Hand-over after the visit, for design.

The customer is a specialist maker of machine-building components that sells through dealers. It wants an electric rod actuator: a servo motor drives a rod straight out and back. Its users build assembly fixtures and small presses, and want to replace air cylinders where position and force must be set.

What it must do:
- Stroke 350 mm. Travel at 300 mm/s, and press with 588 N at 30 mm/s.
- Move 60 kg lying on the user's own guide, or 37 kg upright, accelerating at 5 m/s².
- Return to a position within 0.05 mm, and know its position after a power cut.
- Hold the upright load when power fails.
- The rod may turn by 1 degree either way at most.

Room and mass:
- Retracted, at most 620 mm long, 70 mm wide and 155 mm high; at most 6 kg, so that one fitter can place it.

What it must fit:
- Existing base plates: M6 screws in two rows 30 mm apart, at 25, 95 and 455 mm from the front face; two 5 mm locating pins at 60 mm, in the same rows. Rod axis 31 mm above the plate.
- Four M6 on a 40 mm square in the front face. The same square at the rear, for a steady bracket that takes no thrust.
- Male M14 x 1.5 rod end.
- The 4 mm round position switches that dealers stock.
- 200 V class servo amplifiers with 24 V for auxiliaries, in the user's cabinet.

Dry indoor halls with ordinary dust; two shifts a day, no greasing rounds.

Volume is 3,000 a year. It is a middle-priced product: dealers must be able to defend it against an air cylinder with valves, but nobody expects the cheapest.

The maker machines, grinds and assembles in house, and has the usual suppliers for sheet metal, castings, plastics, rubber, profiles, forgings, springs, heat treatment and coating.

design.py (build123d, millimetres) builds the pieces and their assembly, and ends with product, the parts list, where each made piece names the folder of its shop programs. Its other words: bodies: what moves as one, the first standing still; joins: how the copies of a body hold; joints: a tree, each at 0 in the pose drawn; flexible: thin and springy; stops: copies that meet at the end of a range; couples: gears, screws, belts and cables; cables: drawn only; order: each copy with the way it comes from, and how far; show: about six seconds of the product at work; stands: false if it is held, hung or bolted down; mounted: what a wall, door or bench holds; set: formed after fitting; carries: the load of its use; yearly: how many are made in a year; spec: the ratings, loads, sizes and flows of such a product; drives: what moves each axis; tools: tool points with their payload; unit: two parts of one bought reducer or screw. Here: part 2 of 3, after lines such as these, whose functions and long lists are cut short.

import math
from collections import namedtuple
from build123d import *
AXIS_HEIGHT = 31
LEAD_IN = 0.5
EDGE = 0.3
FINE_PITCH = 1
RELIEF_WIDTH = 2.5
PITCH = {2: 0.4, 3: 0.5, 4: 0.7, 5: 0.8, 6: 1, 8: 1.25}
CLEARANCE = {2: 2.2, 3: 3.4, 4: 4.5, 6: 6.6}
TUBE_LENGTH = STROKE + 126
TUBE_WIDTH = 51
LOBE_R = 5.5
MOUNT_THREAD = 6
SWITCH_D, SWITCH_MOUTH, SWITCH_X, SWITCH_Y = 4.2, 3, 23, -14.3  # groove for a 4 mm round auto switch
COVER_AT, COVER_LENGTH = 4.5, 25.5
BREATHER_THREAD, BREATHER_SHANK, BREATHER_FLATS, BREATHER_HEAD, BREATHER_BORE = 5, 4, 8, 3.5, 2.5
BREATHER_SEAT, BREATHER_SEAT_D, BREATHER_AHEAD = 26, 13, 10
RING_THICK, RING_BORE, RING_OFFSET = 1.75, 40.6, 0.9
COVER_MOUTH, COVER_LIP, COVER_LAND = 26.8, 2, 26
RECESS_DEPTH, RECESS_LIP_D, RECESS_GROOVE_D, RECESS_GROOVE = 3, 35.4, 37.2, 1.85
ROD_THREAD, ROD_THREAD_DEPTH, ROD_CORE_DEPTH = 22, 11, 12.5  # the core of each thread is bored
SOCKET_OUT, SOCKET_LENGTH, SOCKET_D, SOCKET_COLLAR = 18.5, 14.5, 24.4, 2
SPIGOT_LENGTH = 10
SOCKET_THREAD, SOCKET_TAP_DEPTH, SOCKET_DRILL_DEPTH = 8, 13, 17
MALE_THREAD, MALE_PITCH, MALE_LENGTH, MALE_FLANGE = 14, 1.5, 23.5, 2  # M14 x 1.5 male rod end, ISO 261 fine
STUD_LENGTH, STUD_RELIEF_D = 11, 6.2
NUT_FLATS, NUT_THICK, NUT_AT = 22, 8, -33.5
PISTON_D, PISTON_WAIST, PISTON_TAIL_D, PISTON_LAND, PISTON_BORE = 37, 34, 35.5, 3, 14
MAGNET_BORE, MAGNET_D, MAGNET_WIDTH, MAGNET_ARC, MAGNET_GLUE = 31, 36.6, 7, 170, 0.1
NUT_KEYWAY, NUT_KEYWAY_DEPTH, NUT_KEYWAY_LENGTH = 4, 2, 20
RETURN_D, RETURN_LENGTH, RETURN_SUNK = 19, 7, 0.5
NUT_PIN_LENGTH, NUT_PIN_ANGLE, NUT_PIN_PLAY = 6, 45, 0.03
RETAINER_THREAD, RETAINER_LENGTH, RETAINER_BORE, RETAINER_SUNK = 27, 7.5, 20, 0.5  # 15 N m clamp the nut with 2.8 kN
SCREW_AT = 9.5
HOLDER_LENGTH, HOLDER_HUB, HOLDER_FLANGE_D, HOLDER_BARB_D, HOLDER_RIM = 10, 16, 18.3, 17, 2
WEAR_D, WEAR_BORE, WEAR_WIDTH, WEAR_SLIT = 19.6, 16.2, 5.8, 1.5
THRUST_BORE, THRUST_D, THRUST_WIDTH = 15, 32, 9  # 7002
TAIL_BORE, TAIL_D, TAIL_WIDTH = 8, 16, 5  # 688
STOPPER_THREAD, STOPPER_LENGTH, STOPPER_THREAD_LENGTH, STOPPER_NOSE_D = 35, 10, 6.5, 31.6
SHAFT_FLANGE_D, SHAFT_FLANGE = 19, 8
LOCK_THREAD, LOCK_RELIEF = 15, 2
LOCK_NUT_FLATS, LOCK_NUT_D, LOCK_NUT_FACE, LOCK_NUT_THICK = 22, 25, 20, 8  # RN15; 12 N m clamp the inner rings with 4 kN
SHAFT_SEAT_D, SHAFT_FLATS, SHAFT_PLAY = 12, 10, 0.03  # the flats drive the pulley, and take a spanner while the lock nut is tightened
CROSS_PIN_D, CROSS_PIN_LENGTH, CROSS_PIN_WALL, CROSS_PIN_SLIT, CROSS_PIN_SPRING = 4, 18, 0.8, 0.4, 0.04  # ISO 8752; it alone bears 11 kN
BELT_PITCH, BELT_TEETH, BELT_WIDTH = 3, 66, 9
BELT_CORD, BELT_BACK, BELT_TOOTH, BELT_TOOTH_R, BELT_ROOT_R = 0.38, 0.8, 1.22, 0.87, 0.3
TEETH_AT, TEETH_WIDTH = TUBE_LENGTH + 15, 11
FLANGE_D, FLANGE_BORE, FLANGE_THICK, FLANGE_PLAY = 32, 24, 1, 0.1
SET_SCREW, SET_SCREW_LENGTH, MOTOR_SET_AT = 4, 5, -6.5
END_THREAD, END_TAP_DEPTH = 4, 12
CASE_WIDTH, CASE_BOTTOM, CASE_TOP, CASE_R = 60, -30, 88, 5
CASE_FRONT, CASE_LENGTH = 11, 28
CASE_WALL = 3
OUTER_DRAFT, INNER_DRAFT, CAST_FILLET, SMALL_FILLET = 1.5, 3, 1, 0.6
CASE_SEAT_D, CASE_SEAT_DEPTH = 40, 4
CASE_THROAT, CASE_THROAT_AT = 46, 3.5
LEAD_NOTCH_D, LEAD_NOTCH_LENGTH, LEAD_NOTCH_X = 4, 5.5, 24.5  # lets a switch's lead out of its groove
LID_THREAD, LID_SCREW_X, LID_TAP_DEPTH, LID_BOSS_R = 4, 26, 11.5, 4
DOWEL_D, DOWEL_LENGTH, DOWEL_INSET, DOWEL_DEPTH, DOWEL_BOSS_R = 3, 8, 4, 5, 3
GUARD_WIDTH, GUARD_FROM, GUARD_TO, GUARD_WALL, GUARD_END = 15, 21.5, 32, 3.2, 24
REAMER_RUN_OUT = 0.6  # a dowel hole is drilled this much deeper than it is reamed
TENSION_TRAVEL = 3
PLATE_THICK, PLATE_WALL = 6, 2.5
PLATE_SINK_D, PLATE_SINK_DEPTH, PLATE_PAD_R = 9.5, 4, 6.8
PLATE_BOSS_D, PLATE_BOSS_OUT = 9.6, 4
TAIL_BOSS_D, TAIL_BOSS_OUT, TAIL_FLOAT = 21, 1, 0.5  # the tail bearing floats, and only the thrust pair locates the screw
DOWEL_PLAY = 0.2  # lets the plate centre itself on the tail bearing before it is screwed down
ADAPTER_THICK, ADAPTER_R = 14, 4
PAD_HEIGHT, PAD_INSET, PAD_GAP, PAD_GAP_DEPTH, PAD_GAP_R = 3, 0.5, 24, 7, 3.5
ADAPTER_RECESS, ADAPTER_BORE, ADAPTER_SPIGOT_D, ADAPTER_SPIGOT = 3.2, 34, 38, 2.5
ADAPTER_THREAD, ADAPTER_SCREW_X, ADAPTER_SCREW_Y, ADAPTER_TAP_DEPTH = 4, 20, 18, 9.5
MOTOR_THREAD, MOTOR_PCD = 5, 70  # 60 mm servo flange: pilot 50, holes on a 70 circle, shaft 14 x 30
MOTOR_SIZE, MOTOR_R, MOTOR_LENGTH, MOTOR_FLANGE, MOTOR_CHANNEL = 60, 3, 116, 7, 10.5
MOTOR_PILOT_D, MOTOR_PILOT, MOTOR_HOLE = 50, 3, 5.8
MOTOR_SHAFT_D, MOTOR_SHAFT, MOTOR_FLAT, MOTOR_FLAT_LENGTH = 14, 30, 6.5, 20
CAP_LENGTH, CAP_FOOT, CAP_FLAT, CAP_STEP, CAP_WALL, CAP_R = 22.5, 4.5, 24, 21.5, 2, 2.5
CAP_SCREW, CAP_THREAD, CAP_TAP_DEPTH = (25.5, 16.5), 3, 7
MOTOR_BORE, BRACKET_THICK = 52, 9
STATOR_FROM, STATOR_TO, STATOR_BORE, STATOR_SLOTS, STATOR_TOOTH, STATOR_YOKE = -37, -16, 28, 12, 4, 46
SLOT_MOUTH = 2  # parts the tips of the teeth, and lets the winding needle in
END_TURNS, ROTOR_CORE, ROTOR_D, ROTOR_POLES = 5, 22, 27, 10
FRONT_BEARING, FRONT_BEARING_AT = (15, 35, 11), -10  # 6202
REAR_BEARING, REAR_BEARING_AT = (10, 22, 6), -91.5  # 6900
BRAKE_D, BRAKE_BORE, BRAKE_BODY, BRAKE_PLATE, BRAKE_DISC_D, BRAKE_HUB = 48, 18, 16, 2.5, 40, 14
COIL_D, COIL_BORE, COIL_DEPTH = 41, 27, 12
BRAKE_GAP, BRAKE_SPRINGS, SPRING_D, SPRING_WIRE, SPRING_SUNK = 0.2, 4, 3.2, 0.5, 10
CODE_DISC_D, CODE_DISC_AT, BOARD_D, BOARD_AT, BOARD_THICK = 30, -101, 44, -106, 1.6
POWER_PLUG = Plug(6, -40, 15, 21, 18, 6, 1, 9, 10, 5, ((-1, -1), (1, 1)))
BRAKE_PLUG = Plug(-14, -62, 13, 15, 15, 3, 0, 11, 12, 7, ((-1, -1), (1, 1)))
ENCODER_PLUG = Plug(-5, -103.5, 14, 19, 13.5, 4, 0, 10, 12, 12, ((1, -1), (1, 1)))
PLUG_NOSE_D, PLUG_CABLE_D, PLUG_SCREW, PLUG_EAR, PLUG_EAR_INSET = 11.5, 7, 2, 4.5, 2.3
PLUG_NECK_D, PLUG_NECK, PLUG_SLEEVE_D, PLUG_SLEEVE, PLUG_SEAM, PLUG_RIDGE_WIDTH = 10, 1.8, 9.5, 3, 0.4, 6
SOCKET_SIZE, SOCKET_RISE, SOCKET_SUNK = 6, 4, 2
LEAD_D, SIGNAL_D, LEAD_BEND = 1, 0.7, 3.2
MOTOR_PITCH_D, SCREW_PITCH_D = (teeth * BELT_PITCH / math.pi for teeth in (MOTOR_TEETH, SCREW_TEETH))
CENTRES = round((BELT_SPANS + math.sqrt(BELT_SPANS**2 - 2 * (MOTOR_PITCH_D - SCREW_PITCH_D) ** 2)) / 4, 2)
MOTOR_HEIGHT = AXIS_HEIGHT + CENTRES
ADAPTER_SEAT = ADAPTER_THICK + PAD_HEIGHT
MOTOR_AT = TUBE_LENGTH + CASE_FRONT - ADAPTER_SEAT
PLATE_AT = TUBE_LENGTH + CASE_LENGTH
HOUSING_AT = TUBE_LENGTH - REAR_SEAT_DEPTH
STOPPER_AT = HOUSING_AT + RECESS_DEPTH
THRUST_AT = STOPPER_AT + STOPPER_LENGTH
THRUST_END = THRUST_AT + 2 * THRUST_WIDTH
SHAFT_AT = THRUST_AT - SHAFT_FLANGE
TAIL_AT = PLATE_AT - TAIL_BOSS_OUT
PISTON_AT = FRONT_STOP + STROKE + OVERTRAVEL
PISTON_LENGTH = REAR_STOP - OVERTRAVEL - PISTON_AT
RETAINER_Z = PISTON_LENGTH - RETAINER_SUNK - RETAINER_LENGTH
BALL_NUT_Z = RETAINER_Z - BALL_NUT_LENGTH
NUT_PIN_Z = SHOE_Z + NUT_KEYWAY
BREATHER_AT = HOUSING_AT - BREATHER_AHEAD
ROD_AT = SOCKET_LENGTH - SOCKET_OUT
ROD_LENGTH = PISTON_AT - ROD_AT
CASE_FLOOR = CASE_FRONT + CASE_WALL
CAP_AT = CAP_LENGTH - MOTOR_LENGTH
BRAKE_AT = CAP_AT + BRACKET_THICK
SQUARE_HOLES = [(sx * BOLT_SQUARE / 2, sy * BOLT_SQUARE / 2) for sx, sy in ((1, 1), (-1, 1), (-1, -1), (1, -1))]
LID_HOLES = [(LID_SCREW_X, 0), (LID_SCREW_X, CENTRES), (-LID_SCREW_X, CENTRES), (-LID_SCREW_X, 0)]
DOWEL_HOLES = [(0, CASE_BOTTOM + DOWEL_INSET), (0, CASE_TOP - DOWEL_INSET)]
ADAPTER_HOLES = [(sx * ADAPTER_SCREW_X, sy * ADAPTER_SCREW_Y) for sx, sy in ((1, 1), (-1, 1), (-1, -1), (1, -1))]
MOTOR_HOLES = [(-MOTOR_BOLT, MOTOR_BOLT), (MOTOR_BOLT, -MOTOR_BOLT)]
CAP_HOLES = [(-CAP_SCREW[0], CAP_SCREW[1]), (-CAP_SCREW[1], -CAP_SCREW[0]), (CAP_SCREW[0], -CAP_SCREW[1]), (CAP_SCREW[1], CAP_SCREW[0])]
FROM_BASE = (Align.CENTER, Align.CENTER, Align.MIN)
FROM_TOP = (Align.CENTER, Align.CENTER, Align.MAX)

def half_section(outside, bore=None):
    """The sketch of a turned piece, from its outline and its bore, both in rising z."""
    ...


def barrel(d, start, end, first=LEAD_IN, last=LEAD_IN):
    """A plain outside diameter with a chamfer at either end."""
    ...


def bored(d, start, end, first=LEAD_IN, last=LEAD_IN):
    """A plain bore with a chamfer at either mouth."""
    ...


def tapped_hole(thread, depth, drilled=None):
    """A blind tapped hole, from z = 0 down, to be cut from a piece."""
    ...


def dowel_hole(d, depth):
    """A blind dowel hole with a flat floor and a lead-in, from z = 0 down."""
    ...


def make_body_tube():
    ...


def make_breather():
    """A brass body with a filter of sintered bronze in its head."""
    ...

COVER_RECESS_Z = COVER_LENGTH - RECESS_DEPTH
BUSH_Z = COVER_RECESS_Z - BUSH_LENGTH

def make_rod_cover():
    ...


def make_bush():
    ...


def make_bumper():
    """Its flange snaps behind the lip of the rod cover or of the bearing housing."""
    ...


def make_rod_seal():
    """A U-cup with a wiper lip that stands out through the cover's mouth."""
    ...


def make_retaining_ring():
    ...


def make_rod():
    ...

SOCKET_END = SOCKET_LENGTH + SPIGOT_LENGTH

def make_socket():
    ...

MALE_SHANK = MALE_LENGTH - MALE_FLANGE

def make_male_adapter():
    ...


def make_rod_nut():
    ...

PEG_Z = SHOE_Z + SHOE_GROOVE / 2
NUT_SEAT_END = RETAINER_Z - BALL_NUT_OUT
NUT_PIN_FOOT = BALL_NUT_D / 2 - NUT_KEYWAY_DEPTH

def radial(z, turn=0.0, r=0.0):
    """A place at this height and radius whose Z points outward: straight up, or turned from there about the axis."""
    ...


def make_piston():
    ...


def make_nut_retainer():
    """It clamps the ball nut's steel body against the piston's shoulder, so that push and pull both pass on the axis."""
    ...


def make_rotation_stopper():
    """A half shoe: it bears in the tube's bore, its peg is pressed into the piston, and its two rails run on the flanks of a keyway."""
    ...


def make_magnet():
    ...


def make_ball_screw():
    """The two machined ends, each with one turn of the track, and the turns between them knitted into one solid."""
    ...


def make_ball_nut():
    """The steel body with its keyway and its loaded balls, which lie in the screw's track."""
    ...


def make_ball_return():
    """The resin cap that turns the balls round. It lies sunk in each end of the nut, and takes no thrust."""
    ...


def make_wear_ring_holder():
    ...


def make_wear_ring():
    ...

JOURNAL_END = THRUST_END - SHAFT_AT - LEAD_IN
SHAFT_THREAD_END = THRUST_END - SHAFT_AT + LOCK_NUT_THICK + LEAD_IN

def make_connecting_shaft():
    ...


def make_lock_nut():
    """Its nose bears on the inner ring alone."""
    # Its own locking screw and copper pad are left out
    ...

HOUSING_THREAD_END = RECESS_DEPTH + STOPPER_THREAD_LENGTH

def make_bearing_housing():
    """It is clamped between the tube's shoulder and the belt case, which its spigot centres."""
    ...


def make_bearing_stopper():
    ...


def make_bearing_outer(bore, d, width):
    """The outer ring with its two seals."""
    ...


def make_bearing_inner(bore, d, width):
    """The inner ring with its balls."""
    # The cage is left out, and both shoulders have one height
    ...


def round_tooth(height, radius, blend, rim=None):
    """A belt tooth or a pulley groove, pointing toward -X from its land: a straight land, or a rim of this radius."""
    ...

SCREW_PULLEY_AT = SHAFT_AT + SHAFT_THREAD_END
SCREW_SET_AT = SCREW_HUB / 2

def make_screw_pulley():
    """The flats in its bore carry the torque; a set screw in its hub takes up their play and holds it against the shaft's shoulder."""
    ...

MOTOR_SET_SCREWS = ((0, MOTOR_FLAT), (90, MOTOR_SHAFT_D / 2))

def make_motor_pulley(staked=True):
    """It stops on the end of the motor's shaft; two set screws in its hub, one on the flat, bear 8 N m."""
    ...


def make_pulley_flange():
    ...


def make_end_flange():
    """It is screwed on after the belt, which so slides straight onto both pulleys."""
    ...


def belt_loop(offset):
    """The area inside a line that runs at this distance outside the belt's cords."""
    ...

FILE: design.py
def belt_tooth_places():
    """A place on the cords for each tooth, its X pointing outward; the first lies on top of the motor pulley."""
    large, small = MOTOR_PITCH_D / 2, SCREW_PITCH_D / 2
    wrap = math.pi / 2 + math.asin((large - small) / CENTRES)
    span = CENTRES * math.sin(wrap)
    places = []
    for k in range(BELT_TEETH):
        run, side = min(k, BELT_TEETH - k) * BELT_PITCH, 1 if k <= BELT_TEETH / 2 else -1
        past = run - large * wrap
        if past < span:
            angle, straight = min(run / large, wrap), max(past, 0)
            x, y = large * math.sin(angle) + straight * math.cos(angle), CENTRES + large * math.cos(angle) - straight * math.sin(angle)
        else:
            angle = wrap + (past - span) / small
            x, y = small * math.sin(angle), small * math.cos(angle)
        places.append(Location((side * x, y), 90 - side * math.degrees(angle)))
    return places


def make_belt():
    tooth = Pos(-BELT_CORD, 0) * round_tooth(BELT_TOOTH, BELT_TOOTH_R, BELT_ROOT_R)
    with BuildPart() as belt:
        with BuildSketch():
            add(belt_loop(BELT_BACK))
            add(belt_loop(-BELT_CORD), mode=Mode.SUBTRACT)
            with Locations(*belt_tooth_places()):
                add(tooth)
        extrude(amount=BELT_WIDTH)
    return belt.part


# ---------------------------------------------------------------- belt case, rear plate and motor adapter

def case_outline(z, inset=0.0):
    with BuildSketch(Plane.XY.offset(z)) as outline:
        with Locations((0, (CASE_TOP + CASE_BOTTOM) / 2)):
            RectangleRounded(CASE_WIDTH - 2 * inset, CASE_TOP - CASE_BOTTOM - 2 * inset, CASE_R - inset)
    return outline.sketch


def lean(depth, draft):
    return depth * math.tan(math.radians(draft))


def case_room(z, grow=0.0):
    """The inside of case and plate at the joint face: the wall, with a boss for each screw and dowel."""
    with BuildSketch(Plane.XY.offset(z)) as room:
        with Locations((0, (CASE_TOP + CASE_BOTTOM) / 2)):
            RectangleRounded(CASE_WIDTH - 2 * CASE_WALL, CASE_TOP - CASE_BOTTOM - 2 * CASE_WALL, CASE_R - CASE_WALL + 0.5)
        smooth = room.vertices()
        with Locations(*LID_HOLES):
            Circle(LID_BOSS_R + grow, mode=Mode.SUBTRACT)
        with Locations(*DOWEL_HOLES):
            Circle(DOWEL_BOSS_R, mode=Mode.SUBTRACT)
        walls = (CASE_WIDTH / 2 - CASE_WALL, CASE_TOP - CASE_WALL, CASE_BOTTOM + CASE_WALL)
        roots = [v for v in room.vertices() if min(abs(abs(v.X) - walls[0]), abs(v.Y - walls[1]), abs(v.Y - walls[2])) < 0.01
                 and all(math.hypot(v.X - s.X, v.Y - s.Y) > 0.01 for s in smooth)]
        fillet(roots, 2 * CAST_FILLET)
    return room.sketch


def drafted(sketch, depth, angle, rounding=0.0):
    """A sketch pulled along Z by depth, narrowing by the draft angle, with its far edge rounded."""
    with BuildPart() as pulled:
        extrude(sketch, abs(depth), dir=(0, 0, math.copysign(1, depth)))
        start = Plane.XY.offset(sketch.bounding_box().min.Z)
        sides = [f for f in pulled.faces() if abs(f.normal_at().Z) < 0.5]
        draft(sides, start, math.copysign(angle, depth))
        if rounding:
            fillet(pulled.faces().sort_by(Axis.Z)[-1 if depth > 0 else 0].edges(), rounding)
    return pulled.part


def roots_on(part, z):
    """The edges where something stands on the flat face at this height."""
    floor = part.faces().filter_by(Plane.XY).filter_by_position(Axis.Z, z - 0.01, z + 0.01).sort_by(SortBy.AREA)[-1]
    return [edge for wire in floor.inner_wires() for edge in wire.edges()]


def case_throat():
    """The core goes on through the floor, round the bosses and past the guard, down to the housing's seat."""
    with BuildSketch(Plane.XY.offset(CASE_LENGTH)) as throat:
        Circle(CASE_THROAT / 2 + lean(CASE_LENGTH - CASE_FLOOR, INNER_DRAFT))
        with Locations(*LID_HOLES):
            Circle(LID_BOSS_R + EDGE, mode=Mode.SUBTRACT)
        with Locations(*DOWEL_HOLES):
            Circle(DOWEL_BOSS_R + EDGE, mode=Mode.SUBTRACT)
        with Locations((0, GUARD_FROM)):
            Rectangle(2 * CASE_THROAT, CASE_THROAT, align=(Align.CENTER, Align.MIN), mode=Mode.SUBTRACT)
        fillet(throat.vertices(), 3 * CAST_FILLET)
    return drafted(throat.sketch, CASE_THROAT_AT - CASE_LENGTH, INNER_DRAFT, CAST_FILLET)


def case_shell(stock=0.0):
    """The belt case as it leaves the die, without its openings; stock lies on the nose and on the joint face."""
    with BuildSketch(Plane.XY.offset(CASE_FRONT)) as nose:
        RectangleRounded(TUBE_WIDTH + 2 * lean(CASE_FRONT, OUTER_DRAFT), TUBE_WIDTH + 2 * lean(CASE_FRONT, OUTER_DRAFT), LOBE_R)
    with BuildSketch(Plane.XY.offset(CASE_FLOOR)) as guard:
        with Locations((0, (GUARD_FROM + GUARD_TO) / 2)):
            Rectangle(GUARD_WIDTH, GUARD_TO - GUARD_FROM)
            with Locations((0, GUARD_WALL)):
                Rectangle(GUARD_WIDTH - 2 * GUARD_WALL, GUARD_TO - GUARD_FROM, mode=Mode.SUBTRACT)
        fillet(guard.vertices(), 1.2 * CAST_FILLET)
    with BuildPart() as shell:
        add(drafted(case_outline(CASE_LENGTH), CASE_FRONT - CASE_LENGTH, OUTER_DRAFT, SMALL_FILLET))
        add(drafted(nose.sketch, -CASE_FRONT - stock, OUTER_DRAFT))
        add(drafted(case_room(CASE_LENGTH), CASE_FLOOR - CASE_LENGTH, INNER_DRAFT, CAST_FILLET), mode=Mode.SUBTRACT)
        add(drafted(guard.sketch, GUARD_END - CASE_FLOOR, INNER_DRAFT))
        fillet([*roots_on(shell.part, CASE_FRONT), *roots_on(shell.part, CASE_FLOOR)], SMALL_FILLET)
        add(case_throat(), mode=Mode.SUBTRACT)
        if stock:
            extrude(shell.faces().sort_by(Axis.Z)[-1], stock)
    return shell.part


def make_belt_case():
    with BuildPart() as case:
        add(case_shell())
        revolve(half_section(bored(CASE_SEAT_D, 0, CASE_SEAT_DEPTH, EDGE, 0)), Axis.Z, mode=Mode.SUBTRACT)
        with BuildSketch():
            with Locations((0, CENTRES)):
                SlotCenterToCenter(TENSION_TRAVEL, ADAPTER_SPIGOT_D + 0.2, rotation=90)
            with Locations(*[(x, CENTRES + y) for x, y in ADAPTER_HOLES]):
                SlotCenterToCenter(TENSION_TRAVEL, CLEARANCE[ADAPTER_THREAD], rotation=90)
            with Locations(*SQUARE_HOLES):
                Circle(CLEARANCE[MOUNT_THREAD] / 2)
        extrude(amount=CASE_FLOOR, mode=Mode.SUBTRACT)
        for side in (1, -1):
            with BuildSketch(Plane.YZ.offset(side * LEAD_NOTCH_X)):
                with Locations((SWITCH_Y, 0)):
                    SlotOverall(2 * LEAD_NOTCH_LENGTH, LEAD_NOTCH_D, rotation=90)
            extrude(amount=side * LEAD_NOTCH_D, mode=Mode.SUBTRACT)
            with Locations((side * LEAD_NOTCH_X, SWITCH_Y, LEAD_NOTCH_LENGTH - LEAD_NOTCH_D / 2)):
                Sphere(LEAD_NOTCH_D / 2, rotation=(0, 0, 90 - 90 * side), mode=Mode.SUBTRACT)
                Cylinder(LEAD_NOTCH_D / 2, LEAD_NOTCH_LENGTH, align=FROM_TOP, mode=Mode.SUBTRACT)
        with Locations(*[(x, y, CASE_LENGTH) for x, y in LID_HOLES]):
            add(tapped_hole(LID_THREAD, LID_TAP_DEPTH), mode=Mode.SUBTRACT)
        with Locations(*[(x, y, CASE_LENGTH) for x, y in DOWEL_HOLES]):
            add(dowel_hole(DOWEL_D - 0.02, DOWEL_DEPTH + REAMER_RUN_OUT), mode=Mode.SUBTRACT)
    return case.part


def plate_sinks():
    """The seats of the four screws: the upper two open to the side, the lower two just break out."""
    with BuildSketch(Plane.XY.offset(PLATE_THICK)) as sinks:
        for x, y in LID_HOLES:
            if y:
                with Locations((x + math.copysign(CASE_WALL, x), y)):
                    SlotCenterToCenter(2 * CASE_WALL, PLATE_SINK_D)
            else:
                with Locations((x, y)):
                    Circle(PLATE_SINK_D / 2)
    return sinks.sketch


def plate_shell(stock=0.0):
    """The rear plate as it leaves the die, with only its screw holes; stock lies on the joint face."""
    inner = PLATE_THICK - PLATE_WALL
    with BuildPart() as shell:
        add(drafted(case_outline(0), PLATE_THICK, OUTER_DRAFT + 0.5, SMALL_FILLET))
        add(drafted(case_room(0, PLATE_PAD_R - LID_BOSS_R), inner, 2 * INNER_DRAFT, SMALL_FILLET), mode=Mode.SUBTRACT)
        if stock:
            extrude(shell.faces().sort_by(Axis.Z)[0], stock)
        with Locations(*[(x, y, -PLATE_BOSS_OUT) for x, y in SQUARE_HOLES]):
            Cone(PLATE_BOSS_D / 2, PLATE_BOSS_D / 2 + lean(PLATE_BOSS_OUT + inner, INNER_DRAFT), PLATE_BOSS_OUT + inner, align=FROM_BASE)
        with Locations((0, 0, -TAIL_BOSS_OUT)):
            Cone(TAIL_BOSS_D / 2, TAIL_BOSS_D / 2 + lean(TAIL_BOSS_OUT + inner, 2 * INNER_DRAFT), TAIL_BOSS_OUT + inner, align=FROM_BASE)
        fillet(roots_on(shell.part, inner), SMALL_FILLET)
        for sink in plate_sinks().faces():
            add(drafted(Sketch([sink]), -PLATE_SINK_DEPTH, INNER_DRAFT + 1.5, SMALL_FILLET), mode=Mode.SUBTRACT)
        with Locations(*[(x, y, -stock) for x, y in LID_HOLES]):
            Cone(CLEARANCE[LID_THREAD] / 2, CLEARANCE[LID_THREAD] / 2 + 0.3, PLATE_THICK + stock, align=FROM_BASE, mode=Mode.SUBTRACT)
    return shell.part


TAIL_SEAT_END = TAIL_WIDTH + TAIL_FLOAT - TAIL_BOSS_OUT


def make_rear_plate():
    with BuildPart() as plate:
        add(plate_shell())
        revolve(half_section(bored(TAIL_D, -TAIL_BOSS_OUT, TAIL_SEAT_END, LEAD_IN, 0)), Axis.Z, mode=Mode.SUBTRACT)
        with Locations(*SQUARE_HOLES):
            Hole(MOUNT_THREAD / 2)
        with Locations(*[Location((x, y, 0), (180, 0, 0)) for x, y in DOWEL_HOLES]):
            add(dowel_hole(DOWEL_D + DOWEL_PLAY, DOWEL_LENGTH - DOWEL_DEPTH + LEAD_IN), mode=Mode.SUBTRACT)
    return plate.part


ADAPTER_LENGTH = ADAPTER_SEAT + ADAPTER_SPIGOT
MOTOR_SEAT_D = MOTOR_PILOT_D + 0.03


def adapter_pads():
    """The raised face that slides on the belt case, cut back at both sides."""
    size = MOTOR_SIZE - 2 * PAD_INSET
    with BuildSketch(Plane.XY.offset(ADAPTER_THICK)) as pads:
        RectangleRounded(size, size, ADAPTER_R)
        with GridLocations(MOTOR_SIZE, 1, 2, 1):
            RectangleRounded(2 * PAD_GAP_DEPTH, PAD_GAP, PAD_GAP_R, mode=Mode.SUBTRACT)
    return pads.sketch


def make_motor_adapter():
    with BuildPart() as adapter:
        with BuildSketch():
            RectangleRounded(MOTOR_SIZE, MOTOR_SIZE, ADAPTER_R)
        extrude(amount=ADAPTER_THICK)
        extrude(adapter_pads(), PAD_HEIGHT)
        revolve(half_section(barrel(ADAPTER_SPIGOT_D, ADAPTER_SEAT, ADAPTER_LENGTH, 0)), Axis.Z)
        revolve(half_section([*bored(MOTOR_SEAT_D, 0, ADAPTER_RECESS, LEAD_IN, 0), *bored(ADAPTER_BORE, ADAPTER_RECESS, ADAPTER_LENGTH, 0, 0)]), Axis.Z, mode=Mode.SUBTRACT)
        with Locations(*MOTOR_HOLES):
            Hole(MOTOR_THREAD / 2)
        with Locations(*[(x, y, ADAPTER_SEAT) for x, y in ADAPTER_HOLES]):
            add(tapped_hole(ADAPTER_THREAD, ADAPTER_TAP_DEPTH), mode=Mode.SUBTRACT)
    return adapter.part


# ---------------------------------------------------------------- servo motor (one bought unit) and its plugs

def motor_outline(z, corners):
    """The motor's section, with a channel along each of these corners."""
    with BuildSketch(Plane.XY.offset(z)) as outline:
        RectangleRounded(MOTOR_SIZE, MOTOR_SIZE, MOTOR_R)
        with Locations(*[(math.copysign(MOTOR_SIZE / 2, x), math.copysign(MOTOR_SIZE / 2, y)) for x, y in corners]):
            Rectangle(2 * MOTOR_CHANNEL, 2 * MOTOR_CHANNEL, mode=Mode.SUBTRACT)
    return outline.sketch


def plug_screws(plug):
    """Where a plug's two screws stand, as (x, z) on the motor."""
    across, along = plug.width / 2 - PLUG_EAR_INSET, plug.length / 2 - PLUG_EAR_INSET
    return [(plug.x + sx * across, plug.z + sz * along) for sx, sz in plug.ears]


def plug_seat(plug):
    """The window for a socket and the two tapped holes beside it, to be cut from the motor's top wall."""
    depth = MOTOR_SIZE / 2 - math.sqrt((MOTOR_BORE / 2) ** 2 - (abs(plug.x) + SOCKET_SIZE / 2) ** 2) + 1
    with BuildPart() as seat:
        with Locations(Location((plug.x, MOTOR_SIZE / 2, plug.z), (-90, 0, 0))):
            Box(SOCKET_SIZE, SOCKET_SIZE, depth, align=FROM_TOP)
        with Locations(*[Location((x, MOTOR_SIZE / 2, z), (-90, 0, 0)) for x, z in plug_screws(plug)]):
            Cylinder(PLUG_SCREW / 2, PLUG_EAR, align=FROM_TOP)
    return seat.part


def make_motor_flange():
    bore, d, width = FRONT_BEARING
    with BuildPart() as flange:
        with BuildSketch():
            RectangleRounded(MOTOR_SIZE, MOTOR_SIZE, ADAPTER_R)
            with Locations(*MOTOR_HOLES):
                Circle(MOTOR_HOLE / 2, mode=Mode.SUBTRACT)
        extrude(amount=-MOTOR_FLANGE)
        revolve(half_section([*barrel(MOTOR_BORE, FRONT_BEARING_AT, 0, 0, 0), *barrel(MOTOR_PILOT_D, 0, MOTOR_PILOT, 0)]), Axis.Z)
        revolve(half_section([*bored(d, FRONT_BEARING_AT, FRONT_BEARING_AT + width, 0, 0), *bored(bore + 9, FRONT_BEARING_AT + width, FRONT_BEARING_AT + width + 0.5, 0, 0),
                              *bored(bore + 1, FRONT_BEARING_AT + width + 0.5, MOTOR_PILOT, 0, 0)]), Axis.Z, mode=Mode.SUBTRACT)
    return flange.part


def make_motor_frame():
    bore, d, width = REAR_BEARING
    with BuildPart() as frame:
        extrude(motor_outline(CAP_AT, MOTOR_HOLES), -CAP_AT - MOTOR_FLANGE)
        revolve(half_section([*bored(d - 4, CAP_AT, REAR_BEARING_AT, 0, 0), *bored(d, REAR_BEARING_AT, BRAKE_AT, 0, 0), *bored(MOTOR_BORE, BRAKE_AT, 0, 0, 0)]),
                Axis.Z, mode=Mode.SUBTRACT)
        with Locations(*[(x, y, CAP_AT) for x, y in CAP_HOLES]):
            Cylinder(CAP_THREAD / 2, CAP_TAP_DEPTH, align=FROM_BASE, mode=Mode.SUBTRACT)
        for plug in (POWER_PLUG, BRAKE_PLUG):
            add(plug_seat(plug), mode=Mode.SUBTRACT)
    return frame.part


def make_encoder_cover():
    half = MOTOR_SIZE / 2
    with BuildPart() as cover:
        extrude(motor_outline(CAP_AT, CAP_HOLES), -CAP_FOOT)
        with BuildSketch(Plane.XY.offset(-MOTOR_LENGTH)) as hood:
            Rectangle(MOTOR_SIZE, CAP_FLAT)
            Rectangle(CAP_FLAT, MOTOR_SIZE)
            Rectangle(2 * CAP_STEP, 2 * CAP_STEP)
            fillet([v for v in hood.vertices() if max(abs(v.X), abs(v.Y)) < half - 1], CAP_R)
            fillet([v for v in hood.vertices() if max(abs(v.X), abs(v.Y)) > half - 1], 1)
        extrude(amount=CAP_LENGTH - CAP_FOOT)
        with Locations((0, 0, CAP_AT)):
            Cylinder(BOARD_D / 2 + 1, CAP_LENGTH - CAP_WALL, align=FROM_TOP, mode=Mode.SUBTRACT)
        with Locations(*CAP_HOLES):
            with Locations((0, 0, CAP_AT)):
                Cylinder(CLEARANCE[CAP_THREAD] / 2, CAP_FOOT, align=FROM_TOP, mode=Mode.SUBTRACT)
        with Locations(Location((ENCODER_PLUG.x, half, ENCODER_PLUG.z), (-90, 0, 0))):
            Box(SOCKET_SIZE, SOCKET_SIZE, half - BOARD_D / 2 + 1, align=FROM_TOP, mode=Mode.SUBTRACT)
        add(plug_seat(ENCODER_PLUG), mode=Mode.SUBTRACT)
    return cover.part


def stator_slots():
    with BuildSketch(Plane.XY.offset(STATOR_FROM)) as slots:
        Circle(STATOR_YOKE / 2)
        Circle(STATOR_BORE / 2 + 1.2, mode=Mode.SUBTRACT)
        with PolarLocations(STATOR_YOKE / 2, STATOR_SLOTS, 180 / STATOR_SLOTS):
            Rectangle(STATOR_YOKE - STATOR_BORE, STATOR_TOOTH, mode=Mode.SUBTRACT)
    return slots.sketch


def make_motor_stator():
    with BuildPart() as stator:
        revolve(half_section(barrel(MOTOR_BORE, STATOR_FROM, STATOR_TO, 0, 0), bored(STATOR_BORE, STATOR_FROM, STATOR_TO, 0, 0)), Axis.Z)
        extrude(stator_slots(), STATOR_TO - STATOR_FROM, mode=Mode.SUBTRACT)
        with Locations((0, 0, STATOR_FROM)), PolarLocations(STATOR_BORE / 2, STATOR_SLOTS):
            Box(2 * SLOT_MOUTH, SLOT_MOUTH, STATOR_TO - STATOR_FROM, align=FROM_BASE, mode=Mode.SUBTRACT)
    return stator.part


def make_motor_winding():
    with BuildPart() as winding:
        extrude(stator_slots(), STATOR_TO - STATOR_FROM)
        for start, ends in ((STATOR_FROM - END_TURNS, (1.5, 0)), (STATOR_TO, (0, 1.5))):
            revolve(half_section(barrel(STATOR_YOKE + 1, start, start + END_TURNS, *ends), bored(STATOR_BORE + 1.5, start, start + END_TURNS, *ends)), Axis.Z)
    return winding.part


BRAKE_DISC_AT = BRAKE_AT + BRAKE_BODY + BRAKE_GAP + BRAKE_PLATE
SPRING_SEATS = PolarLocations((BRAKE_BORE + COIL_BORE) / 4, BRAKE_SPRINGS).locations
SPRING_AT = BRAKE_AT + BRAKE_BODY - SPRING_SUNK


def make_motor_rotor():
    front, rear = FRONT_BEARING[0], REAR_BEARING[0]
    steps = [(6, CODE_DISC_AT), (rear, CAP_AT), (rear + 2, REAR_BEARING_AT + REAR_BEARING[2]), (front + 3, BRAKE_DISC_AT + 3 * BRAKE_PLATE), (ROTOR_CORE, STATOR_FROM),
             (front + 3, STATOR_TO), (front, FRONT_BEARING_AT)]
    outside = [point for (d, start), (_, end) in zip(steps, [*steps[1:], (0, MOTOR_PILOT)]) for point in barrel(d, start, end, 0, 0)]
    with BuildPart() as rotor:
        revolve(half_section([*outside, *barrel(MOTOR_SHAFT_D, MOTOR_PILOT, MOTOR_SHAFT, 0)]), Axis.Z)
        with BuildSketch(Plane.XY.offset(BRAKE_DISC_AT)):
            RectangleRounded(BRAKE_HUB, BRAKE_HUB, 2)
        extrude(amount=3 * BRAKE_PLATE)
        with Locations((0, MOTOR_FLAT, MOTOR_SHAFT)):
            Box(MOTOR_SHAFT_D, MOTOR_SHAFT_D, MOTOR_FLAT_LENGTH, align=(Align.CENTER, Align.MIN, Align.MAX), mode=Mode.SUBTRACT)
        with Locations((0, 0, MOTOR_SHAFT)):
            add(tapped_hole(END_THREAD, END_TAP_DEPTH), mode=Mode.SUBTRACT)
    return rotor.part


def make_rotor_magnets():
    with BuildPart() as magnets:
        with BuildSketch(Plane.XY.offset(STATOR_FROM)):
            Circle(ROTOR_D / 2)
            Circle(ROTOR_CORE / 2, mode=Mode.SUBTRACT)
            with PolarLocations(ROTOR_D / 2, ROTOR_POLES):
                Rectangle(3, 1, mode=Mode.SUBTRACT)
        extrude(amount=STATOR_TO - STATOR_FROM)
    return magnets.part


def make_brake_body():
    """The coil's pot, and the end plate on its three posts."""
    top, plate = BRAKE_AT + BRAKE_BODY, BRAKE_DISC_AT + BRAKE_PLATE
    with BuildPart() as body:
        revolve(half_section(barrel(BRAKE_D, BRAKE_AT, top, 0, 0), bored(BRAKE_BORE, BRAKE_AT, top, 0, 0)), Axis.Z)
        revolve(half_section(barrel(COIL_D, top - COIL_DEPTH, top, 0, 0), bored(COIL_BORE, top - COIL_DEPTH, top, 0, 0)), Axis.Z, mode=Mode.SUBTRACT)
        with Locations((0, 0, SPRING_AT)), Locations(*SPRING_SEATS):
            Cylinder((SPRING_D + EDGE) / 2, SPRING_SUNK, align=FROM_BASE, mode=Mode.SUBTRACT)
        with Locations((0, 0, top)), PolarLocations((BRAKE_D + COIL_D) / 4, 3, 30):
            Cylinder(1.5, plate - top, align=FROM_BASE)
        revolve(half_section(barrel(BRAKE_D, plate, plate + BRAKE_PLATE, 0, 0), bored(COIL_BORE, plate, plate + BRAKE_PLATE, 0, 0)), Axis.Z)
        with Locations((BRAKE_PLUG.x, COIL_BORE / 2, top)):
            Box(4 * LEAD_D, BRAKE_D, COIL_DEPTH * 2 / 3, align=(Align.CENTER, Align.MIN, Align.MAX), mode=Mode.SUBTRACT)
    return body.part


def make_brake_coil():
    top = BRAKE_AT + BRAKE_BODY
    with BuildPart() as coil:
        revolve(half_section(barrel(COIL_D, top - COIL_DEPTH, top - 1, 0, 0), bored(COIL_BORE, top - COIL_DEPTH, top - 1, 0, 0)), Axis.Z)
    return coil.part


def make_brake_spring():
    """As fitted: it presses the armature onto the disc until the coil draws it back."""
    with BuildPart() as spring:
        Cylinder(SPRING_D / 2, SPRING_SUNK + BRAKE_GAP, align=FROM_BASE)
        Hole(SPRING_D / 2 - SPRING_WIRE)
    return spring.part


def make_brake_armature():
    with BuildPart() as armature:
        with BuildSketch(Plane.XY.offset(BRAKE_DISC_AT)):
            Circle(BRAKE_D / 2)
            Circle(BRAKE_BORE / 2, mode=Mode.SUBTRACT)
            with PolarLocations(BRAKE_D / 2, 3, 30):
                SlotOverall(BRAKE_D - COIL_D, 3, mode=Mode.SUBTRACT)
        extrude(amount=-BRAKE_PLATE)
    return armature.part


def make_brake_disc():
    with BuildPart() as disc:
        with BuildSketch(Plane.XY.offset(BRAKE_DISC_AT)):
            Circle(BRAKE_DISC_D / 2)
            RectangleRounded(BRAKE_HUB, BRAKE_HUB, 2, mode=Mode.SUBTRACT)
        extrude(amount=BRAKE_PLATE)
    return disc.part


def make_code_disc():
    with BuildPart() as disc:
        revolve(half_section([*barrel(CODE_DISC_D, CODE_DISC_AT, CODE_DISC_AT + 1, 0, 0), *barrel(12, CODE_DISC_AT + 1, CAP_AT - 1, 0, 0)], bored(6, CODE_DISC_AT, CAP_AT - 1, 0, 0)), Axis.Z)
    return disc.part


def make_encoder_board():
    """The round board on three posts, with the read head toward the disc and its chips behind."""
    with BuildPart() as board:
        with Locations((0, 0, BOARD_AT)):
            Cylinder(BOARD_D / 2, BOARD_THICK, align=FROM_TOP)
            with PolarLocations(BOARD_D / 2 - 3, 3, 30):
                Cylinder(2, CAP_AT - BOARD_AT, align=FROM_BASE)
            with Locations((0, CODE_DISC_D / 2 - 4)):
                Box(8, 6, CODE_DISC_AT - BOARD_AT - 1, align=FROM_BASE)
        with Locations((0, 0, BOARD_AT - BOARD_THICK)):
            Box(10, 10, 1.4, align=FROM_TOP)
            with PolarLocations(BOARD_D / 3, 4, 45):
                Box(4, 5, 1.5, align=FROM_TOP)
    return board.part


def socket_outline(play=0.0):
    """Square with one corner cut off as the key."""
    with BuildSketch() as outline:
        Rectangle(SOCKET_SIZE + play, SOCKET_SIZE + play)
        chamfer(outline.vertices().group_by(Axis.X)[-1].sort_by(Axis.Y)[-1], 1.2)
    return outline.sketch


def make_motor_socket(columns, rows):
    with BuildPart() as socket:
        extrude(socket_outline(), SOCKET_RISE)
        Box(SOCKET_SIZE, SOCKET_SIZE, SOCKET_SUNK, align=FROM_TOP)
        with Locations((0, 0, SOCKET_RISE)), GridLocations(SOCKET_SIZE / (columns + 1), SOCKET_SIZE / (rows + 1), columns, rows):
            Hole(0.4, SOCKET_RISE - 1)
    return socket.part


def plug_axis(plug):
    """Where the cable leaves the plug's body, and its direction; the plug stands on z = 0 and its cable goes toward -Y."""
    turn = math.radians(plug.turn)
    return Vector(-1, -plug.length / 2, plug.height - PLUG_NOSE_D / 2 - LEAD_IN), Vector(-math.sin(turn), -math.cos(turn), 0)


def make_plug(plug):
    """A body with a seam under its hood, then the neck, the gland nut and the cable's sleeve."""
    start, way = plug_axis(plug)
    hood, nut_end = plug.height - plug.ridge, plug.nose - PLUG_SLEEVE
    gland = [*barrel(PLUG_NECK_D, -PLUG_NECK, PLUG_NECK, 0, 0), *barrel(PLUG_NOSE_D, PLUG_NECK, nut_end, EDGE, LEAD_IN), *barrel(PLUG_SLEEVE_D, nut_end, plug.nose, 0)]
    with BuildPart() as nose:
        revolve(half_section(gland), Axis.Z)
    with BuildPart() as body:
        Box(plug.width, plug.length, hood, align=FROM_BASE)
        fillet(body.faces().sort_by(Axis.Z)[-1].edges().sort_by(Axis.Y)[1:], plug.crown)
        with BuildSketch(Plane.XY.offset(hood - plug.crown - PLUG_SEAM)):
            Rectangle(plug.width, plug.length)
            Rectangle(plug.width - 2 * PLUG_SEAM, plug.length - 2 * PLUG_SEAM, mode=Mode.SUBTRACT)
        extrude(amount=-PLUG_SEAM, mode=Mode.SUBTRACT)
        if plug.ridge:
            with BuildSketch(Plane.XY.offset(plug.height)):
                SlotOverall(plug.length - plug.crown, PLUG_RIDGE_WIDTH, rotation=90)
            extrude(amount=-plug.crown)
            fillet(body.faces().sort_by(Axis.Z)[-1].edges(), plug.ridge - EDGE)
        with Locations(Plane(start, z_dir=way)):
            add(nose.part)
            with Locations((0, 0, 1)):
                Cylinder(PLUG_CABLE_D / 2, plug.nose, align=FROM_BASE, mode=Mode.SUBTRACT)
        extrude(socket_outline(0.1), SOCKET_RISE + 0.2, mode=Mode.SUBTRACT)
        with BuildSketch(Plane.XY.offset(PLUG_EAR)):
            with Locations(*[(sx * plug.width / 2, -sz * plug.length / 2) for sx, sz in plug.ears]):
                RectangleRounded(4 * PLUG_EAR_INSET, 4 * PLUG_EAR_INSET, PLUG_EAR_INSET)
        extrude(amount=plug.height, mode=Mode.SUBTRACT)
        with Locations(*[(x - plug.x, plug.z - z, PLUG_EAR) for x, z in plug_screws(plug)]):
            Cylinder(CLEARANCE[PLUG_SCREW] / 2, PLUG_EAR, align=FROM_TOP, mode=Mode.SUBTRACT)
    return body.part


# ---------------------------------------------------------------- standard fasteners

def shank(d, length):
    return barrel(d, -length, 0, 0.12 * d, 0)


def make_cap_screw(d, length):
    """ISO 4762."""
    head, key = {4: (7, 3), 5: (8.5, 4), 6: (10, 5)}[d]
    with BuildPart() as screw:
        revolve(half_section([*shank(d, length), *barrel(head, 0, d, 0, head / 20)]), Axis.Z)
        with BuildSketch(Plane.XY.offset(d)):
            RegularPolygon(key / 2, 6, major_radius=False)
        extrude(amount=-0.55 * d, mode=Mode.SUBTRACT)
    return screw.part


def make_pan_screw(d, length):
    """ISO 7045."""
    head, height = {2: (4, 1.6), 3: (5.6, 2.4), 4: (8, 3.1)}[d]
    with BuildPart() as screw:
        revolve(half_section([*shank(d, length), *barrel(head, 0, height, 0, 0)]), Axis.Z)
        fillet(screw.edges().sort_by(Axis.Z)[-1], height / 2)
        with Locations((0, 0, height)):
            for turn in (0, 90):
                Box(0.55 * head, 0.12 * head, 0.55 * height, rotation=(0, 0, turn), align=FROM_TOP, mode=Mode.SUBTRACT)
    return screw.part


def make_set_screw(d, length):
    """ISO 4026."""
    with BuildPart() as screw:
        revolve(half_section(shank(d, length)), Axis.Z)
        with BuildSketch():
            RegularPolygon(d / 4, 6, major_radius=False)
        extrude(amount=-0.39 * length, mode=Mode.SUBTRACT)
    return screw.part


def make_pin(d, length):
    """ISO 2338."""
    with BuildPart() as pin:
        revolve(half_section(barrel(d, 0, length, d / 10, d / 10)), Axis.Z)
    return pin.part


def make_spring_pin():
    """ISO 8752, as fitted."""
    d = CROSS_PIN_D + CROSS_PIN_SPRING
    with BuildPart() as pin:
        revolve(half_section(barrel(d, 0, CROSS_PIN_LENGTH, EDGE, EDGE), bored(d - 2 * CROSS_PIN_WALL, 0, CROSS_PIN_LENGTH, 0, 0)), Axis.Z)
        Box(CROSS_PIN_SLIT, d, CROSS_PIN_LENGTH, align=(Align.CENTER, Align.MIN, Align.MIN), mode=Mode.SUBTRACT)
    return pin.part


WASHER_THICK = 0.8


def make_washer():
    """ISO 7089 M4."""
    with BuildPart() as washer:
        Cylinder(4.5, WASHER_THICK, align=FROM_BASE)
        Hole(2.15)
    return washer.part


# ---------------------------------------------------------------- assembly

def rearward(x, y=0.0, up=0.0):
    """A place at x, beside and above the rod's axis, with the piece's Z toward the belt case."""
    return Location((x, y, AXIS_HEIGHT + up), (0, 90, 90))


def forward(x, y=0.0, up=0.0):
    """The same, with the piece's Z toward the rod end."""
    return Location((x, y, AXIS_HEIGHT + up), (0, -90, -90))


def upright(x, y, up):
    return Location((x, y, AXIS_HEIGHT + up), (0, 0, 90))


MOTOR_TOP = CENTRES + MOTOR_SIZE / 2
PLUGS = (POWER_PLUG, BRAKE_PLUG, ENCODER_PLUG)


def on_motor(plug):
    return upright(MOTOR_AT + plug.z, plug.x, MOTOR_TOP)


if __name__ == "__main__":
    motor = rearward(MOTOR_AT, 0, CENTRES)
    bumper, shoe, ball_return, set_screw = make_bumper(), make_rotation_stopper(), make_ball_return(), make_set_screw(SET_SCREW, SET_SCREW_LENGTH)
    thrust, tail = (THRUST_BORE, THRUST_D, THRUST_WIDTH), (TAIL_BORE, TAIL_D, TAIL_WIDTH)
    thrust_outer, thrust_inner = make_bearing_outer(*thrust), make_bearing_inner(*thrust)
    case_bolt, plate_screw, motor_screw = make_cap_screw(MOUNT_THREAD, 25), make_cap_screw(LID_THREAD, 12), make_cap_screw(MOTOR_THREAD, 16)
    adapter_screw, cover_screw, plug_screw = make_pan_screw(ADAPTER_THREAD, 12), make_pan_screw(CAP_THREAD, 10), make_pan_screw(PLUG_SCREW, 8)
    washer, dowel, brake_spring = make_washer(), make_pin(DOWEL_D, DOWEL_LENGTH), make_brake_spring()
    assembly = Compound(children=[
        rearward(0) * make_body_tube(),  # Body tube-1
        rearward(BREATHER_AT) * radial(0, 180, BREATHER_SEAT) * make_breather(),  # Breather-1
        rearward(COVER_AT) * make_rod_cover(),  # Rod cover-1
        rearward(COVER_AT + BUSH_Z) * make_bush(),  # Bush-1
        rearward(COVER_AT + COVER_LIP) * make_rod_seal(),  # Rod seal-1
        rearward(COVER_AT - RING_THICK) * make_retaining_ring(),  # Retaining ring-1
        rearward(COVER_AT + COVER_RECESS_Z) * bumper,  # Bumper-1
        forward(STOPPER_AT) * bumper,  # Bumper-2
        rearward(ROD_AT) * make_rod(),  # Rod-1
        rearward(-SOCKET_OUT) * make_socket(),  # Socket-1
        rearward(-SOCKET_OUT - MALE_LENGTH) * make_male_adapter(),  # Male adapter-1
        rearward(NUT_AT) * make_rod_nut(),  # Rod nut-1
        rearward(PISTON_AT) * make_piston(),  # Piston-1
        *[rearward(PISTON_AT + PEG_Z) * Rotation(0, 0, turn) * shoe for turn in (0, 180)],  # Rotation stopper

        rearward(PISTON_AT + PISTON_LAND + MAGNET_GLUE) * Rotation(0, 0, -90 - MAGNET_ARC / 2) * make_magnet(),  # Magnet-1
        rearward(PISTON_AT) * radial(NUT_PIN_Z, NUT_PIN_ANGLE, NUT_PIN_FOOT) * make_pin(NUT_KEYWAY, NUT_PIN_LENGTH),  # Nut pin-1
        forward(PISTON_AT + RETAINER_Z + RETAINER_LENGTH) * make_nut_retainer(),  # Nut retainer-1
        rearward(PISTON_AT + BALL_NUT_Z) * make_ball_nut(),  # Ball nut-1
        rearward(PISTON_AT + BALL_NUT_Z + RETURN_SUNK) * ball_return,  # Ball return-1
        forward(PISTON_AT + RETAINER_Z - RETURN_SUNK) * ball_return,  # Ball return-2
        rearward(SCREW_AT) * make_ball_screw(),  # Ball screw-1
        rearward(SCREW_AT) * make_wear_ring_holder(),  # Wear ring holder-1
        forward(SCREW_AT + (HOLDER_LENGTH + WEAR_WIDTH) / 2) * make_wear_ring(),  # Wear ring-1
        rearward(SHAFT_AT) * make_connecting_shaft(),  # Connecting shaft-1
        upright(SHAFT_AT + SHAFT_FLANGE / 2, 0, -CROSS_PIN_LENGTH / 2) * make_spring_pin(),  # Cross pin-1
        rearward(HOUSING_AT) * make_bearing_housing(),  # Bearing housing-1
        rearward(STOPPER_AT) * make_bearing_stopper(),  # Bearing stopper-1
        *[rearward(THRUST_AT + k * THRUST_WIDTH) * thrust_outer for k in (0, 1)],  # Thrust bearing outer
        *[rearward(THRUST_AT + k * THRUST_WIDTH) * thrust_inner for k in (0, 1)],  # Thrust bearing inner
        rearward(TAIL_AT) * make_bearing_outer(*tail),  # Tail bearing outer-1
        rearward(TAIL_AT) * make_bearing_inner(*tail),  # Tail bearing inner-1
        rearward(THRUST_END) * make_lock_nut(),  # Lock nut-1
        rearward(SCREW_PULLEY_AT) * make_screw_pulley(),  # Screw pulley-1
        upright(SCREW_PULLEY_AT + SCREW_SET_AT, 0, (SHAFT_FLATS - SHAFT_PLAY) / 2 + SET_SCREW_LENGTH) * set_screw,  # Screw pulley set screw-1
        rearward(TEETH_AT, 0, CENTRES) * make_motor_pulley(),  # Motor pulley-1
        rearward(TEETH_AT - FLANGE_THICK, 0, CENTRES) * make_pulley_flange(),  # Pulley flange-1
        rearward(TEETH_AT + TEETH_WIDTH, 0, CENTRES) * make_end_flange(),  # End flange-1
        rearward(TEETH_AT + TEETH_WIDTH + FLANGE_THICK, 0, CENTRES) * make_pan_screw(END_THREAD, 12),  # End screw-1
        *[rearward(TEETH_AT, 0, CENTRES) * radial(MOTOR_SET_AT, turn, r + SET_SCREW_LENGTH) * set_screw for turn, r in MOTOR_SET_SCREWS],  # Motor pulley set screw
        rearward(TEETH_AT + (TEETH_WIDTH - BELT_WIDTH) / 2) * make_belt(),  # Belt-1
        rearward(TUBE_LENGTH) * make_belt_case(),  # Belt case-1
        *[rearward(TUBE_LENGTH + CASE_FLOOR, x, y) * case_bolt for x, y in SQUARE_HOLES],  # Case bolt
        rearward(PLATE_AT) * make_rear_plate(),  # Rear plate-1
        *[rearward(PLATE_AT - DOWEL_DEPTH, x, y) * dowel for x, y in DOWEL_HOLES],  # Dowel
        *[rearward(PLATE_AT + PLATE_THICK - PLATE_SINK_DEPTH, x, y) * plate_screw for x, y in LID_HOLES],  # Plate screw
        motor * make_motor_adapter(),  # Motor adapter-1
        *[rearward(TUBE_LENGTH + CASE_FLOOR, x, CENTRES + y) * washer for x, y in ADAPTER_HOLES],  # Adapter washer
        *[rearward(TUBE_LENGTH + CASE_FLOOR + WASHER_THICK, x, CENTRES + y) * adapter_screw for x, y in ADAPTER_HOLES],  # Adapter screw
        *[forward(MOTOR_AT - MOTOR_FLANGE, x, CENTRES + y) * motor_screw for x, y in MOTOR_HOLES],  # Motor screw
        motor * make_motor_flange(),  # Motor flange-1
        motor * make_motor_frame(),  # Motor frame-1
        motor * make_motor_stator(),  # Motor stator-1
        motor * make_motor_winding(),  # Motor winding-1
        motor * make_motor_rotor(),  # Motor rotor-1
        motor * make_rotor_magnets(),  # Rotor magnets-1
        motor * Pos(0, 0, FRONT_BEARING_AT) * make_bearing_outer(*FRONT_BEARING),  # Motor front bearing outer-1
        motor * Pos(0, 0, FRONT_BEARING_AT) * make_bearing_inner(*FRONT_BEARING),  # Motor front bearing inner-1
        motor * Pos(0, 0, REAR_BEARING_AT) * make_bearing_outer(*REAR_BEARING),  # Motor rear bearing outer-1
        motor * Pos(0, 0, REAR_BEARING_AT) * make_bearing_inner(*REAR_BEARING),  # Motor rear bearing inner-1
        motor * make_brake_body(),  # Brake body-1
        motor * make_brake_coil(),  # Brake coil-1
        *[motor * Pos(0, 0, SPRING_AT) * seat * brake_spring for seat in SPRING_SEATS],  # Brake spring
        motor * make_brake_armature(),  # Brake armature-1
        motor * make_brake_disc(),  # Brake disc-1
        motor * make_code_disc(),  # Encoder disc-1
        motor * make_encoder_board(),  # Encoder board-1
        motor * make_encoder_cover(),  # Encoder cover-1
        *[forward(MOTOR_AT + CAP_AT - CAP_FOOT, x, CENTRES + y) * cover_screw for x, y in CAP_HOLES],  # Cover screw
        on_motor(POWER_PLUG) * make_motor_socket(2, 2),  # Power socket-1
        on_motor(BRAKE_PLUG) * make_motor_socket(2, 1),  # Brake socket-1
        on_motor(ENCODER_PLUG) * make_motor_socket(3, 2),  # Encoder socket-1
        on_motor(POWER_PLUG) * make_plug(POWER_PLUG),  # Power plug-1
        on_motor(BRAKE_PLUG) * make_plug(BRAKE_PLUG),  # Brake plug-1
        on_motor(ENCODER_PLUG) * make_plug(ENCODER_PLUG),  # Encoder plug-1
        *[upright(MOTOR_AT + z, x, MOTOR_TOP + PLUG_EAR) * plug_screw for plug in PLUGS for x, z in plug_screws(plug)],  # Plug screw
    ])


def copies(name, count):
    return [f"{name}-{k + 1}" for k in range(count)]


def thread(male, d, pitch, start, end):
    """A thread on a piece's own axis."""
    return {"male": male, "d": d, "pitch": pitch, "from": [0, 0, start], "to": [0, 0, end]}


def outward(turn):
    """The way that radial() points, in the product's frame."""
    return [0, -math.sin(math.radians(turn)), math.cos(math.radians(turn))]


def plug_threads(*plugs):
    top = MOTOR_SIZE / 2
    return [{"male": False, "d": PLUG_SCREW, "pitch": PITCH[PLUG_SCREW], "from": [x, top, z], "to": [x, top - PLUG_EAR, z]} for plug in plugs for x, z in plug_screws(plug)]


def plug_cable(plug):
    """The cable from inside a plug's nose to where it is cut off."""
    start, way = plug_axis(plug)
    ends = [(on_motor(plug) * Pos(start + way * reach)).position for reach in (1, plug.nose + plug.cable)]
    heading = list((ends[1] - ends[0]).normalized())
    return {"d": PLUG_CABLE_D, "finish": "black rubber", "through": [["frame", list(end), heading] for end in ends]}


def lead(d, finish, x, *points):
    """A lead inside the motor, at x across, through points (y, z, heading): y and z in the motor's coordinates, the heading in the product's frame."""
    return {"d": d, "finish": finish, "through": [["frame", [MOTOR_AT + z, x, MOTOR_HEIGHT + y], heading] for y, z, heading in points]}


def height_on(d, x):
    return math.sqrt((d / 2) ** 2 - x**2)


def phase_lead(x, finish):
    z = STATOR_FROM - END_TURNS / 2
    return lead(LEAD_D, finish, x, (SOCKET_FOOT, z, BELOW), (height_on(STATOR_YOKE + 1, x), z, BELOW))


def brake_lead(x):
    z, run, coil = BRAKE_PLUG.z, height_on((BRAKE_D + MOTOR_BORE) / 2, BRAKE_PLUG.x) - 0.2, BRAKE_AT + BRAKE_BODY - COIL_DEPTH / 2
    return lead(LEAD_D, "yellow plastic", x, (SOCKET_FOOT, z, BELOW), (run + LEAD_BEND, z, BELOW), (run, z - LEAD_BEND, FRONT),
                (run, coil + LEAD_BEND, FRONT), (run - LEAD_BEND, coil, BELOW), (height_on(COIL_D, x), coil, BELOW))


def encoder_lead(x):
    z, pad = ENCODER_PLUG.z, BOARD_D / 2 - 5
    return lead(SIGNAL_D, "grey plastic", x, (SOCKET_FOOT, z, BELOW), (pad + z - BOARD_AT, z, BELOW), (pad, BOARD_AT, FRONT))


SOCKET_FOOT = MOTOR_SIZE / 2 - SOCKET_SUNK
SERVO = "AC servo motor 200 W 200 V, 60 mm frame, 0.64 N m, 3000 rpm, with 24 V 7.9 W holding brake and 18-bit absolute encoder"
BALL_SCREW = "rolled ball screw 12 x 4, hardened, with cylindrical end-deflector nut 24 x 40 with keyway; ends annealed, ground and cross drilled to order"
THRUST_BEARING = "angular contact ball bearing 7002 2RS, 15 x 32 x 9, sealed and greased for life, of a preloaded pair"
MOTOR_PAINT, CASE_PAINT = "#3d3c3f paint", "#77757a paint"


def servo(finish, material, grams, **more):
    return {"bought": SERVO, "finish": finish, "material": material, "grams": grams, **more}


MOTOR_FIXED = ["Motor flange-1", "Motor frame-1", "Motor stator-1", "Motor winding-1", "Motor front bearing outer-1", "Motor rear bearing outer-1", "Brake body-1",
               "Brake coil-1", *copies("Brake spring", BRAKE_SPRINGS), "Brake armature-1", "Encoder board-1", "Encoder cover-1", "Power socket-1", "Brake socket-1", "Encoder socket-1"]
MOTOR_TURNING = ["Motor rotor-1", "Rotor magnets-1", "Motor front bearing inner-1", "Motor rear bearing inner-1", "Brake disc-1", "Encoder disc-1"]
FRONT, REAR, ABOVE, BELOW = [-1, 0, 0], [1, 0, 0], [0, 0, 1], [0, 0, -1]

product = {
    "name": "Electric rod actuator, size 32, stroke 350, with servo motor and brake on top",
    "yearly": 3000,
    "pieces": {
        "Body tube": {"folder": "body_tube", "material": "aluminium 6063-T6", "finish": "anodised aluminium"},
        "Rod cover": {"folder": "rod_cover", "material": "aluminium 6061-T6", "finish": "anodised aluminium"},
        "Bush": {"folder": "bush", "material": "phosphor bronze", "finish": "bronze"},
        "Bumper": {"folder": "bumper", "material": "TPU", "finish": "#c9a23c plastic"},
        "Rod": {"folder": "rod", "material": "stainless steel 304", "finish": "#c3c5da chrome",
                "threads": [thread(False, ROD_THREAD, FINE_PITCH, 0, ROD_THREAD_DEPTH), thread(False, ROD_THREAD, FINE_PITCH, ROD_LENGTH, ROD_LENGTH - ROD_THREAD_DEPTH)]},
        "Socket": {"folder": "socket", "material": "free-cutting steel 11SMnPb30", "finish": "#c3c5da nickel",
                   "threads": [thread(True, ROD_THREAD, FINE_PITCH, SOCKET_LENGTH + RELIEF_WIDTH, SOCKET_END), thread(False, SOCKET_THREAD, PITCH[SOCKET_THREAD], 0, SOCKET_TAP_DEPTH)]},
        "Male adapter": {"folder": "male_adapter", "material": "free-cutting steel 11SMnPb30", "finish": "#c3c5da nickel",
                         "threads": [thread(True, MALE_THREAD, MALE_PITCH, 0, MALE_SHANK - RELIEF_WIDTH),
                                     thread(True, SOCKET_THREAD, PITCH[SOCKET_THREAD], MALE_LENGTH + RELIEF_WIDTH, MALE_LENGTH + STUD_LENGTH)]},
        "Piston": {"folder": "piston", "material": "aluminium 6061-T6", "finish": "aluminium",
                   "threads": [thread(True, ROD_THREAD, FINE_PITCH, -SPIGOT_LENGTH, -RELIEF_WIDTH), thread(False, RETAINER_THREAD, FINE_PITCH, PISTON_LENGTH, NUT_SEAT_END + RELIEF_WIDTH)]},
        "Nut retainer": {"folder": "nut_retainer", "material": "aluminium 6061-T6", "finish": "aluminium", "threads": [thread(True, RETAINER_THREAD, FINE_PITCH, 0, RETAINER_LENGTH)]},
        "Rotation stopper": {"folder": "rotation_stopper", "material": "acetal (POM)", "finish": "white plastic"},
        "Wear ring holder": {"folder": "wear_ring_holder", "material": "stainless steel 303", "finish": "stainless steel"},
        "Wear ring": {"folder": "wear_ring", "material": "acetal (POM)", "finish": "white plastic"},
        "Connecting shaft": {"folder": "connecting_shaft", "material": "free-cutting steel 11SMnPb30", "finish": "#c3c5da nickel",
                             "threads": [thread(True, LOCK_THREAD, FINE_PITCH, JOURNAL_END + LOCK_RELIEF, SHAFT_THREAD_END)]},
        "Bearing housing": {"folder": "bearing_housing", "material": "aluminium 6061-T6", "finish": "aluminium",
                            "threads": [thread(False, STOPPER_THREAD, FINE_PITCH, RECESS_DEPTH, HOUSING_THREAD_END)]},
        "Bearing stopper": {"folder": "bearing_stopper", "material": "aluminium 6061-T6", "finish": "aluminium",
                            "threads": [thread(True, STOPPER_THREAD, FINE_PITCH, 0, STOPPER_THREAD_LENGTH)]},
        "Screw pulley": {"folder": "screw_pulley", "material": "aluminium 6061-T6", "finish": "aluminium"},
        "Motor pulley": {"folder": "motor_pulley", "material": "aluminium 6061-T6", "finish": "aluminium", "set": True},
        "Pulley flange": {"folder": "pulley_flange", "material": "aluminium 5052-H32", "finish": "aluminium"},
        "End flange": {"folder": "end_flange", "material": "aluminium 5052-H32", "finish": "aluminium"},
        "Belt case": {"folder": "belt_case", "material": "aluminium A380", "finish": CASE_PAINT},
        "Rear plate": {"folder": "rear_plate", "material": "aluminium A380", "finish": CASE_PAINT},
        "Motor adapter": {"folder": "motor_adapter", "material": "aluminium 6061-T6", "finish": MOTOR_PAINT},
        "Rod seal": {"bought": "rod seal with wiper lip 25 x 33 x 7, NBR", "finish": "black rubber", "material": "rubber NBR", "grams": 2},
        "Retaining ring": {"bought": "internal retaining ring (circlip) DIN 472 45 x 1.75", "finish": "#a2a39f steel", "material": "spring steel", "grams": 6, "flexible": True},
        "Rod nut": {"bought": "thin hexagon nut JIS B 1181 M14 x 1.5, 22 across flats", "finish": "#c3c5da zinc steel", "material": "steel", "grams": 17,
                    "threads": [thread(False, MALE_THREAD, MALE_PITCH, 0, NUT_THICK)]},
        "Lock nut": {"bought": "ball screw lock nut RN15, M15 x 1, 22 across flats, with locking screw", "finish": "blackened steel", "material": "steel", "grams": 16,
                     "threads": [thread(False, LOCK_THREAD, FINE_PITCH, 0, LOCK_NUT_THICK)]},
        "Breather": {"bought": "flat breather plug M5 with sintered bronze filter, 8 across flats", "finish": "brass", "material": "brass", "grams": 2,
                     "threads": [thread(True, BREATHER_THREAD, PITCH[BREATHER_THREAD], 0, -BREATHER_SHANK)]},
        "Magnet": {"bought": "bonded ferrite magnet, arc segment 36.6 x 31 x 7", "finish": "#3a3230 plastic", "material": "ferrite", "grams": 4},
        "Ball screw": {"bought": BALL_SCREW, "finish": "steel", "material": "alloy steel", "grams": 345},
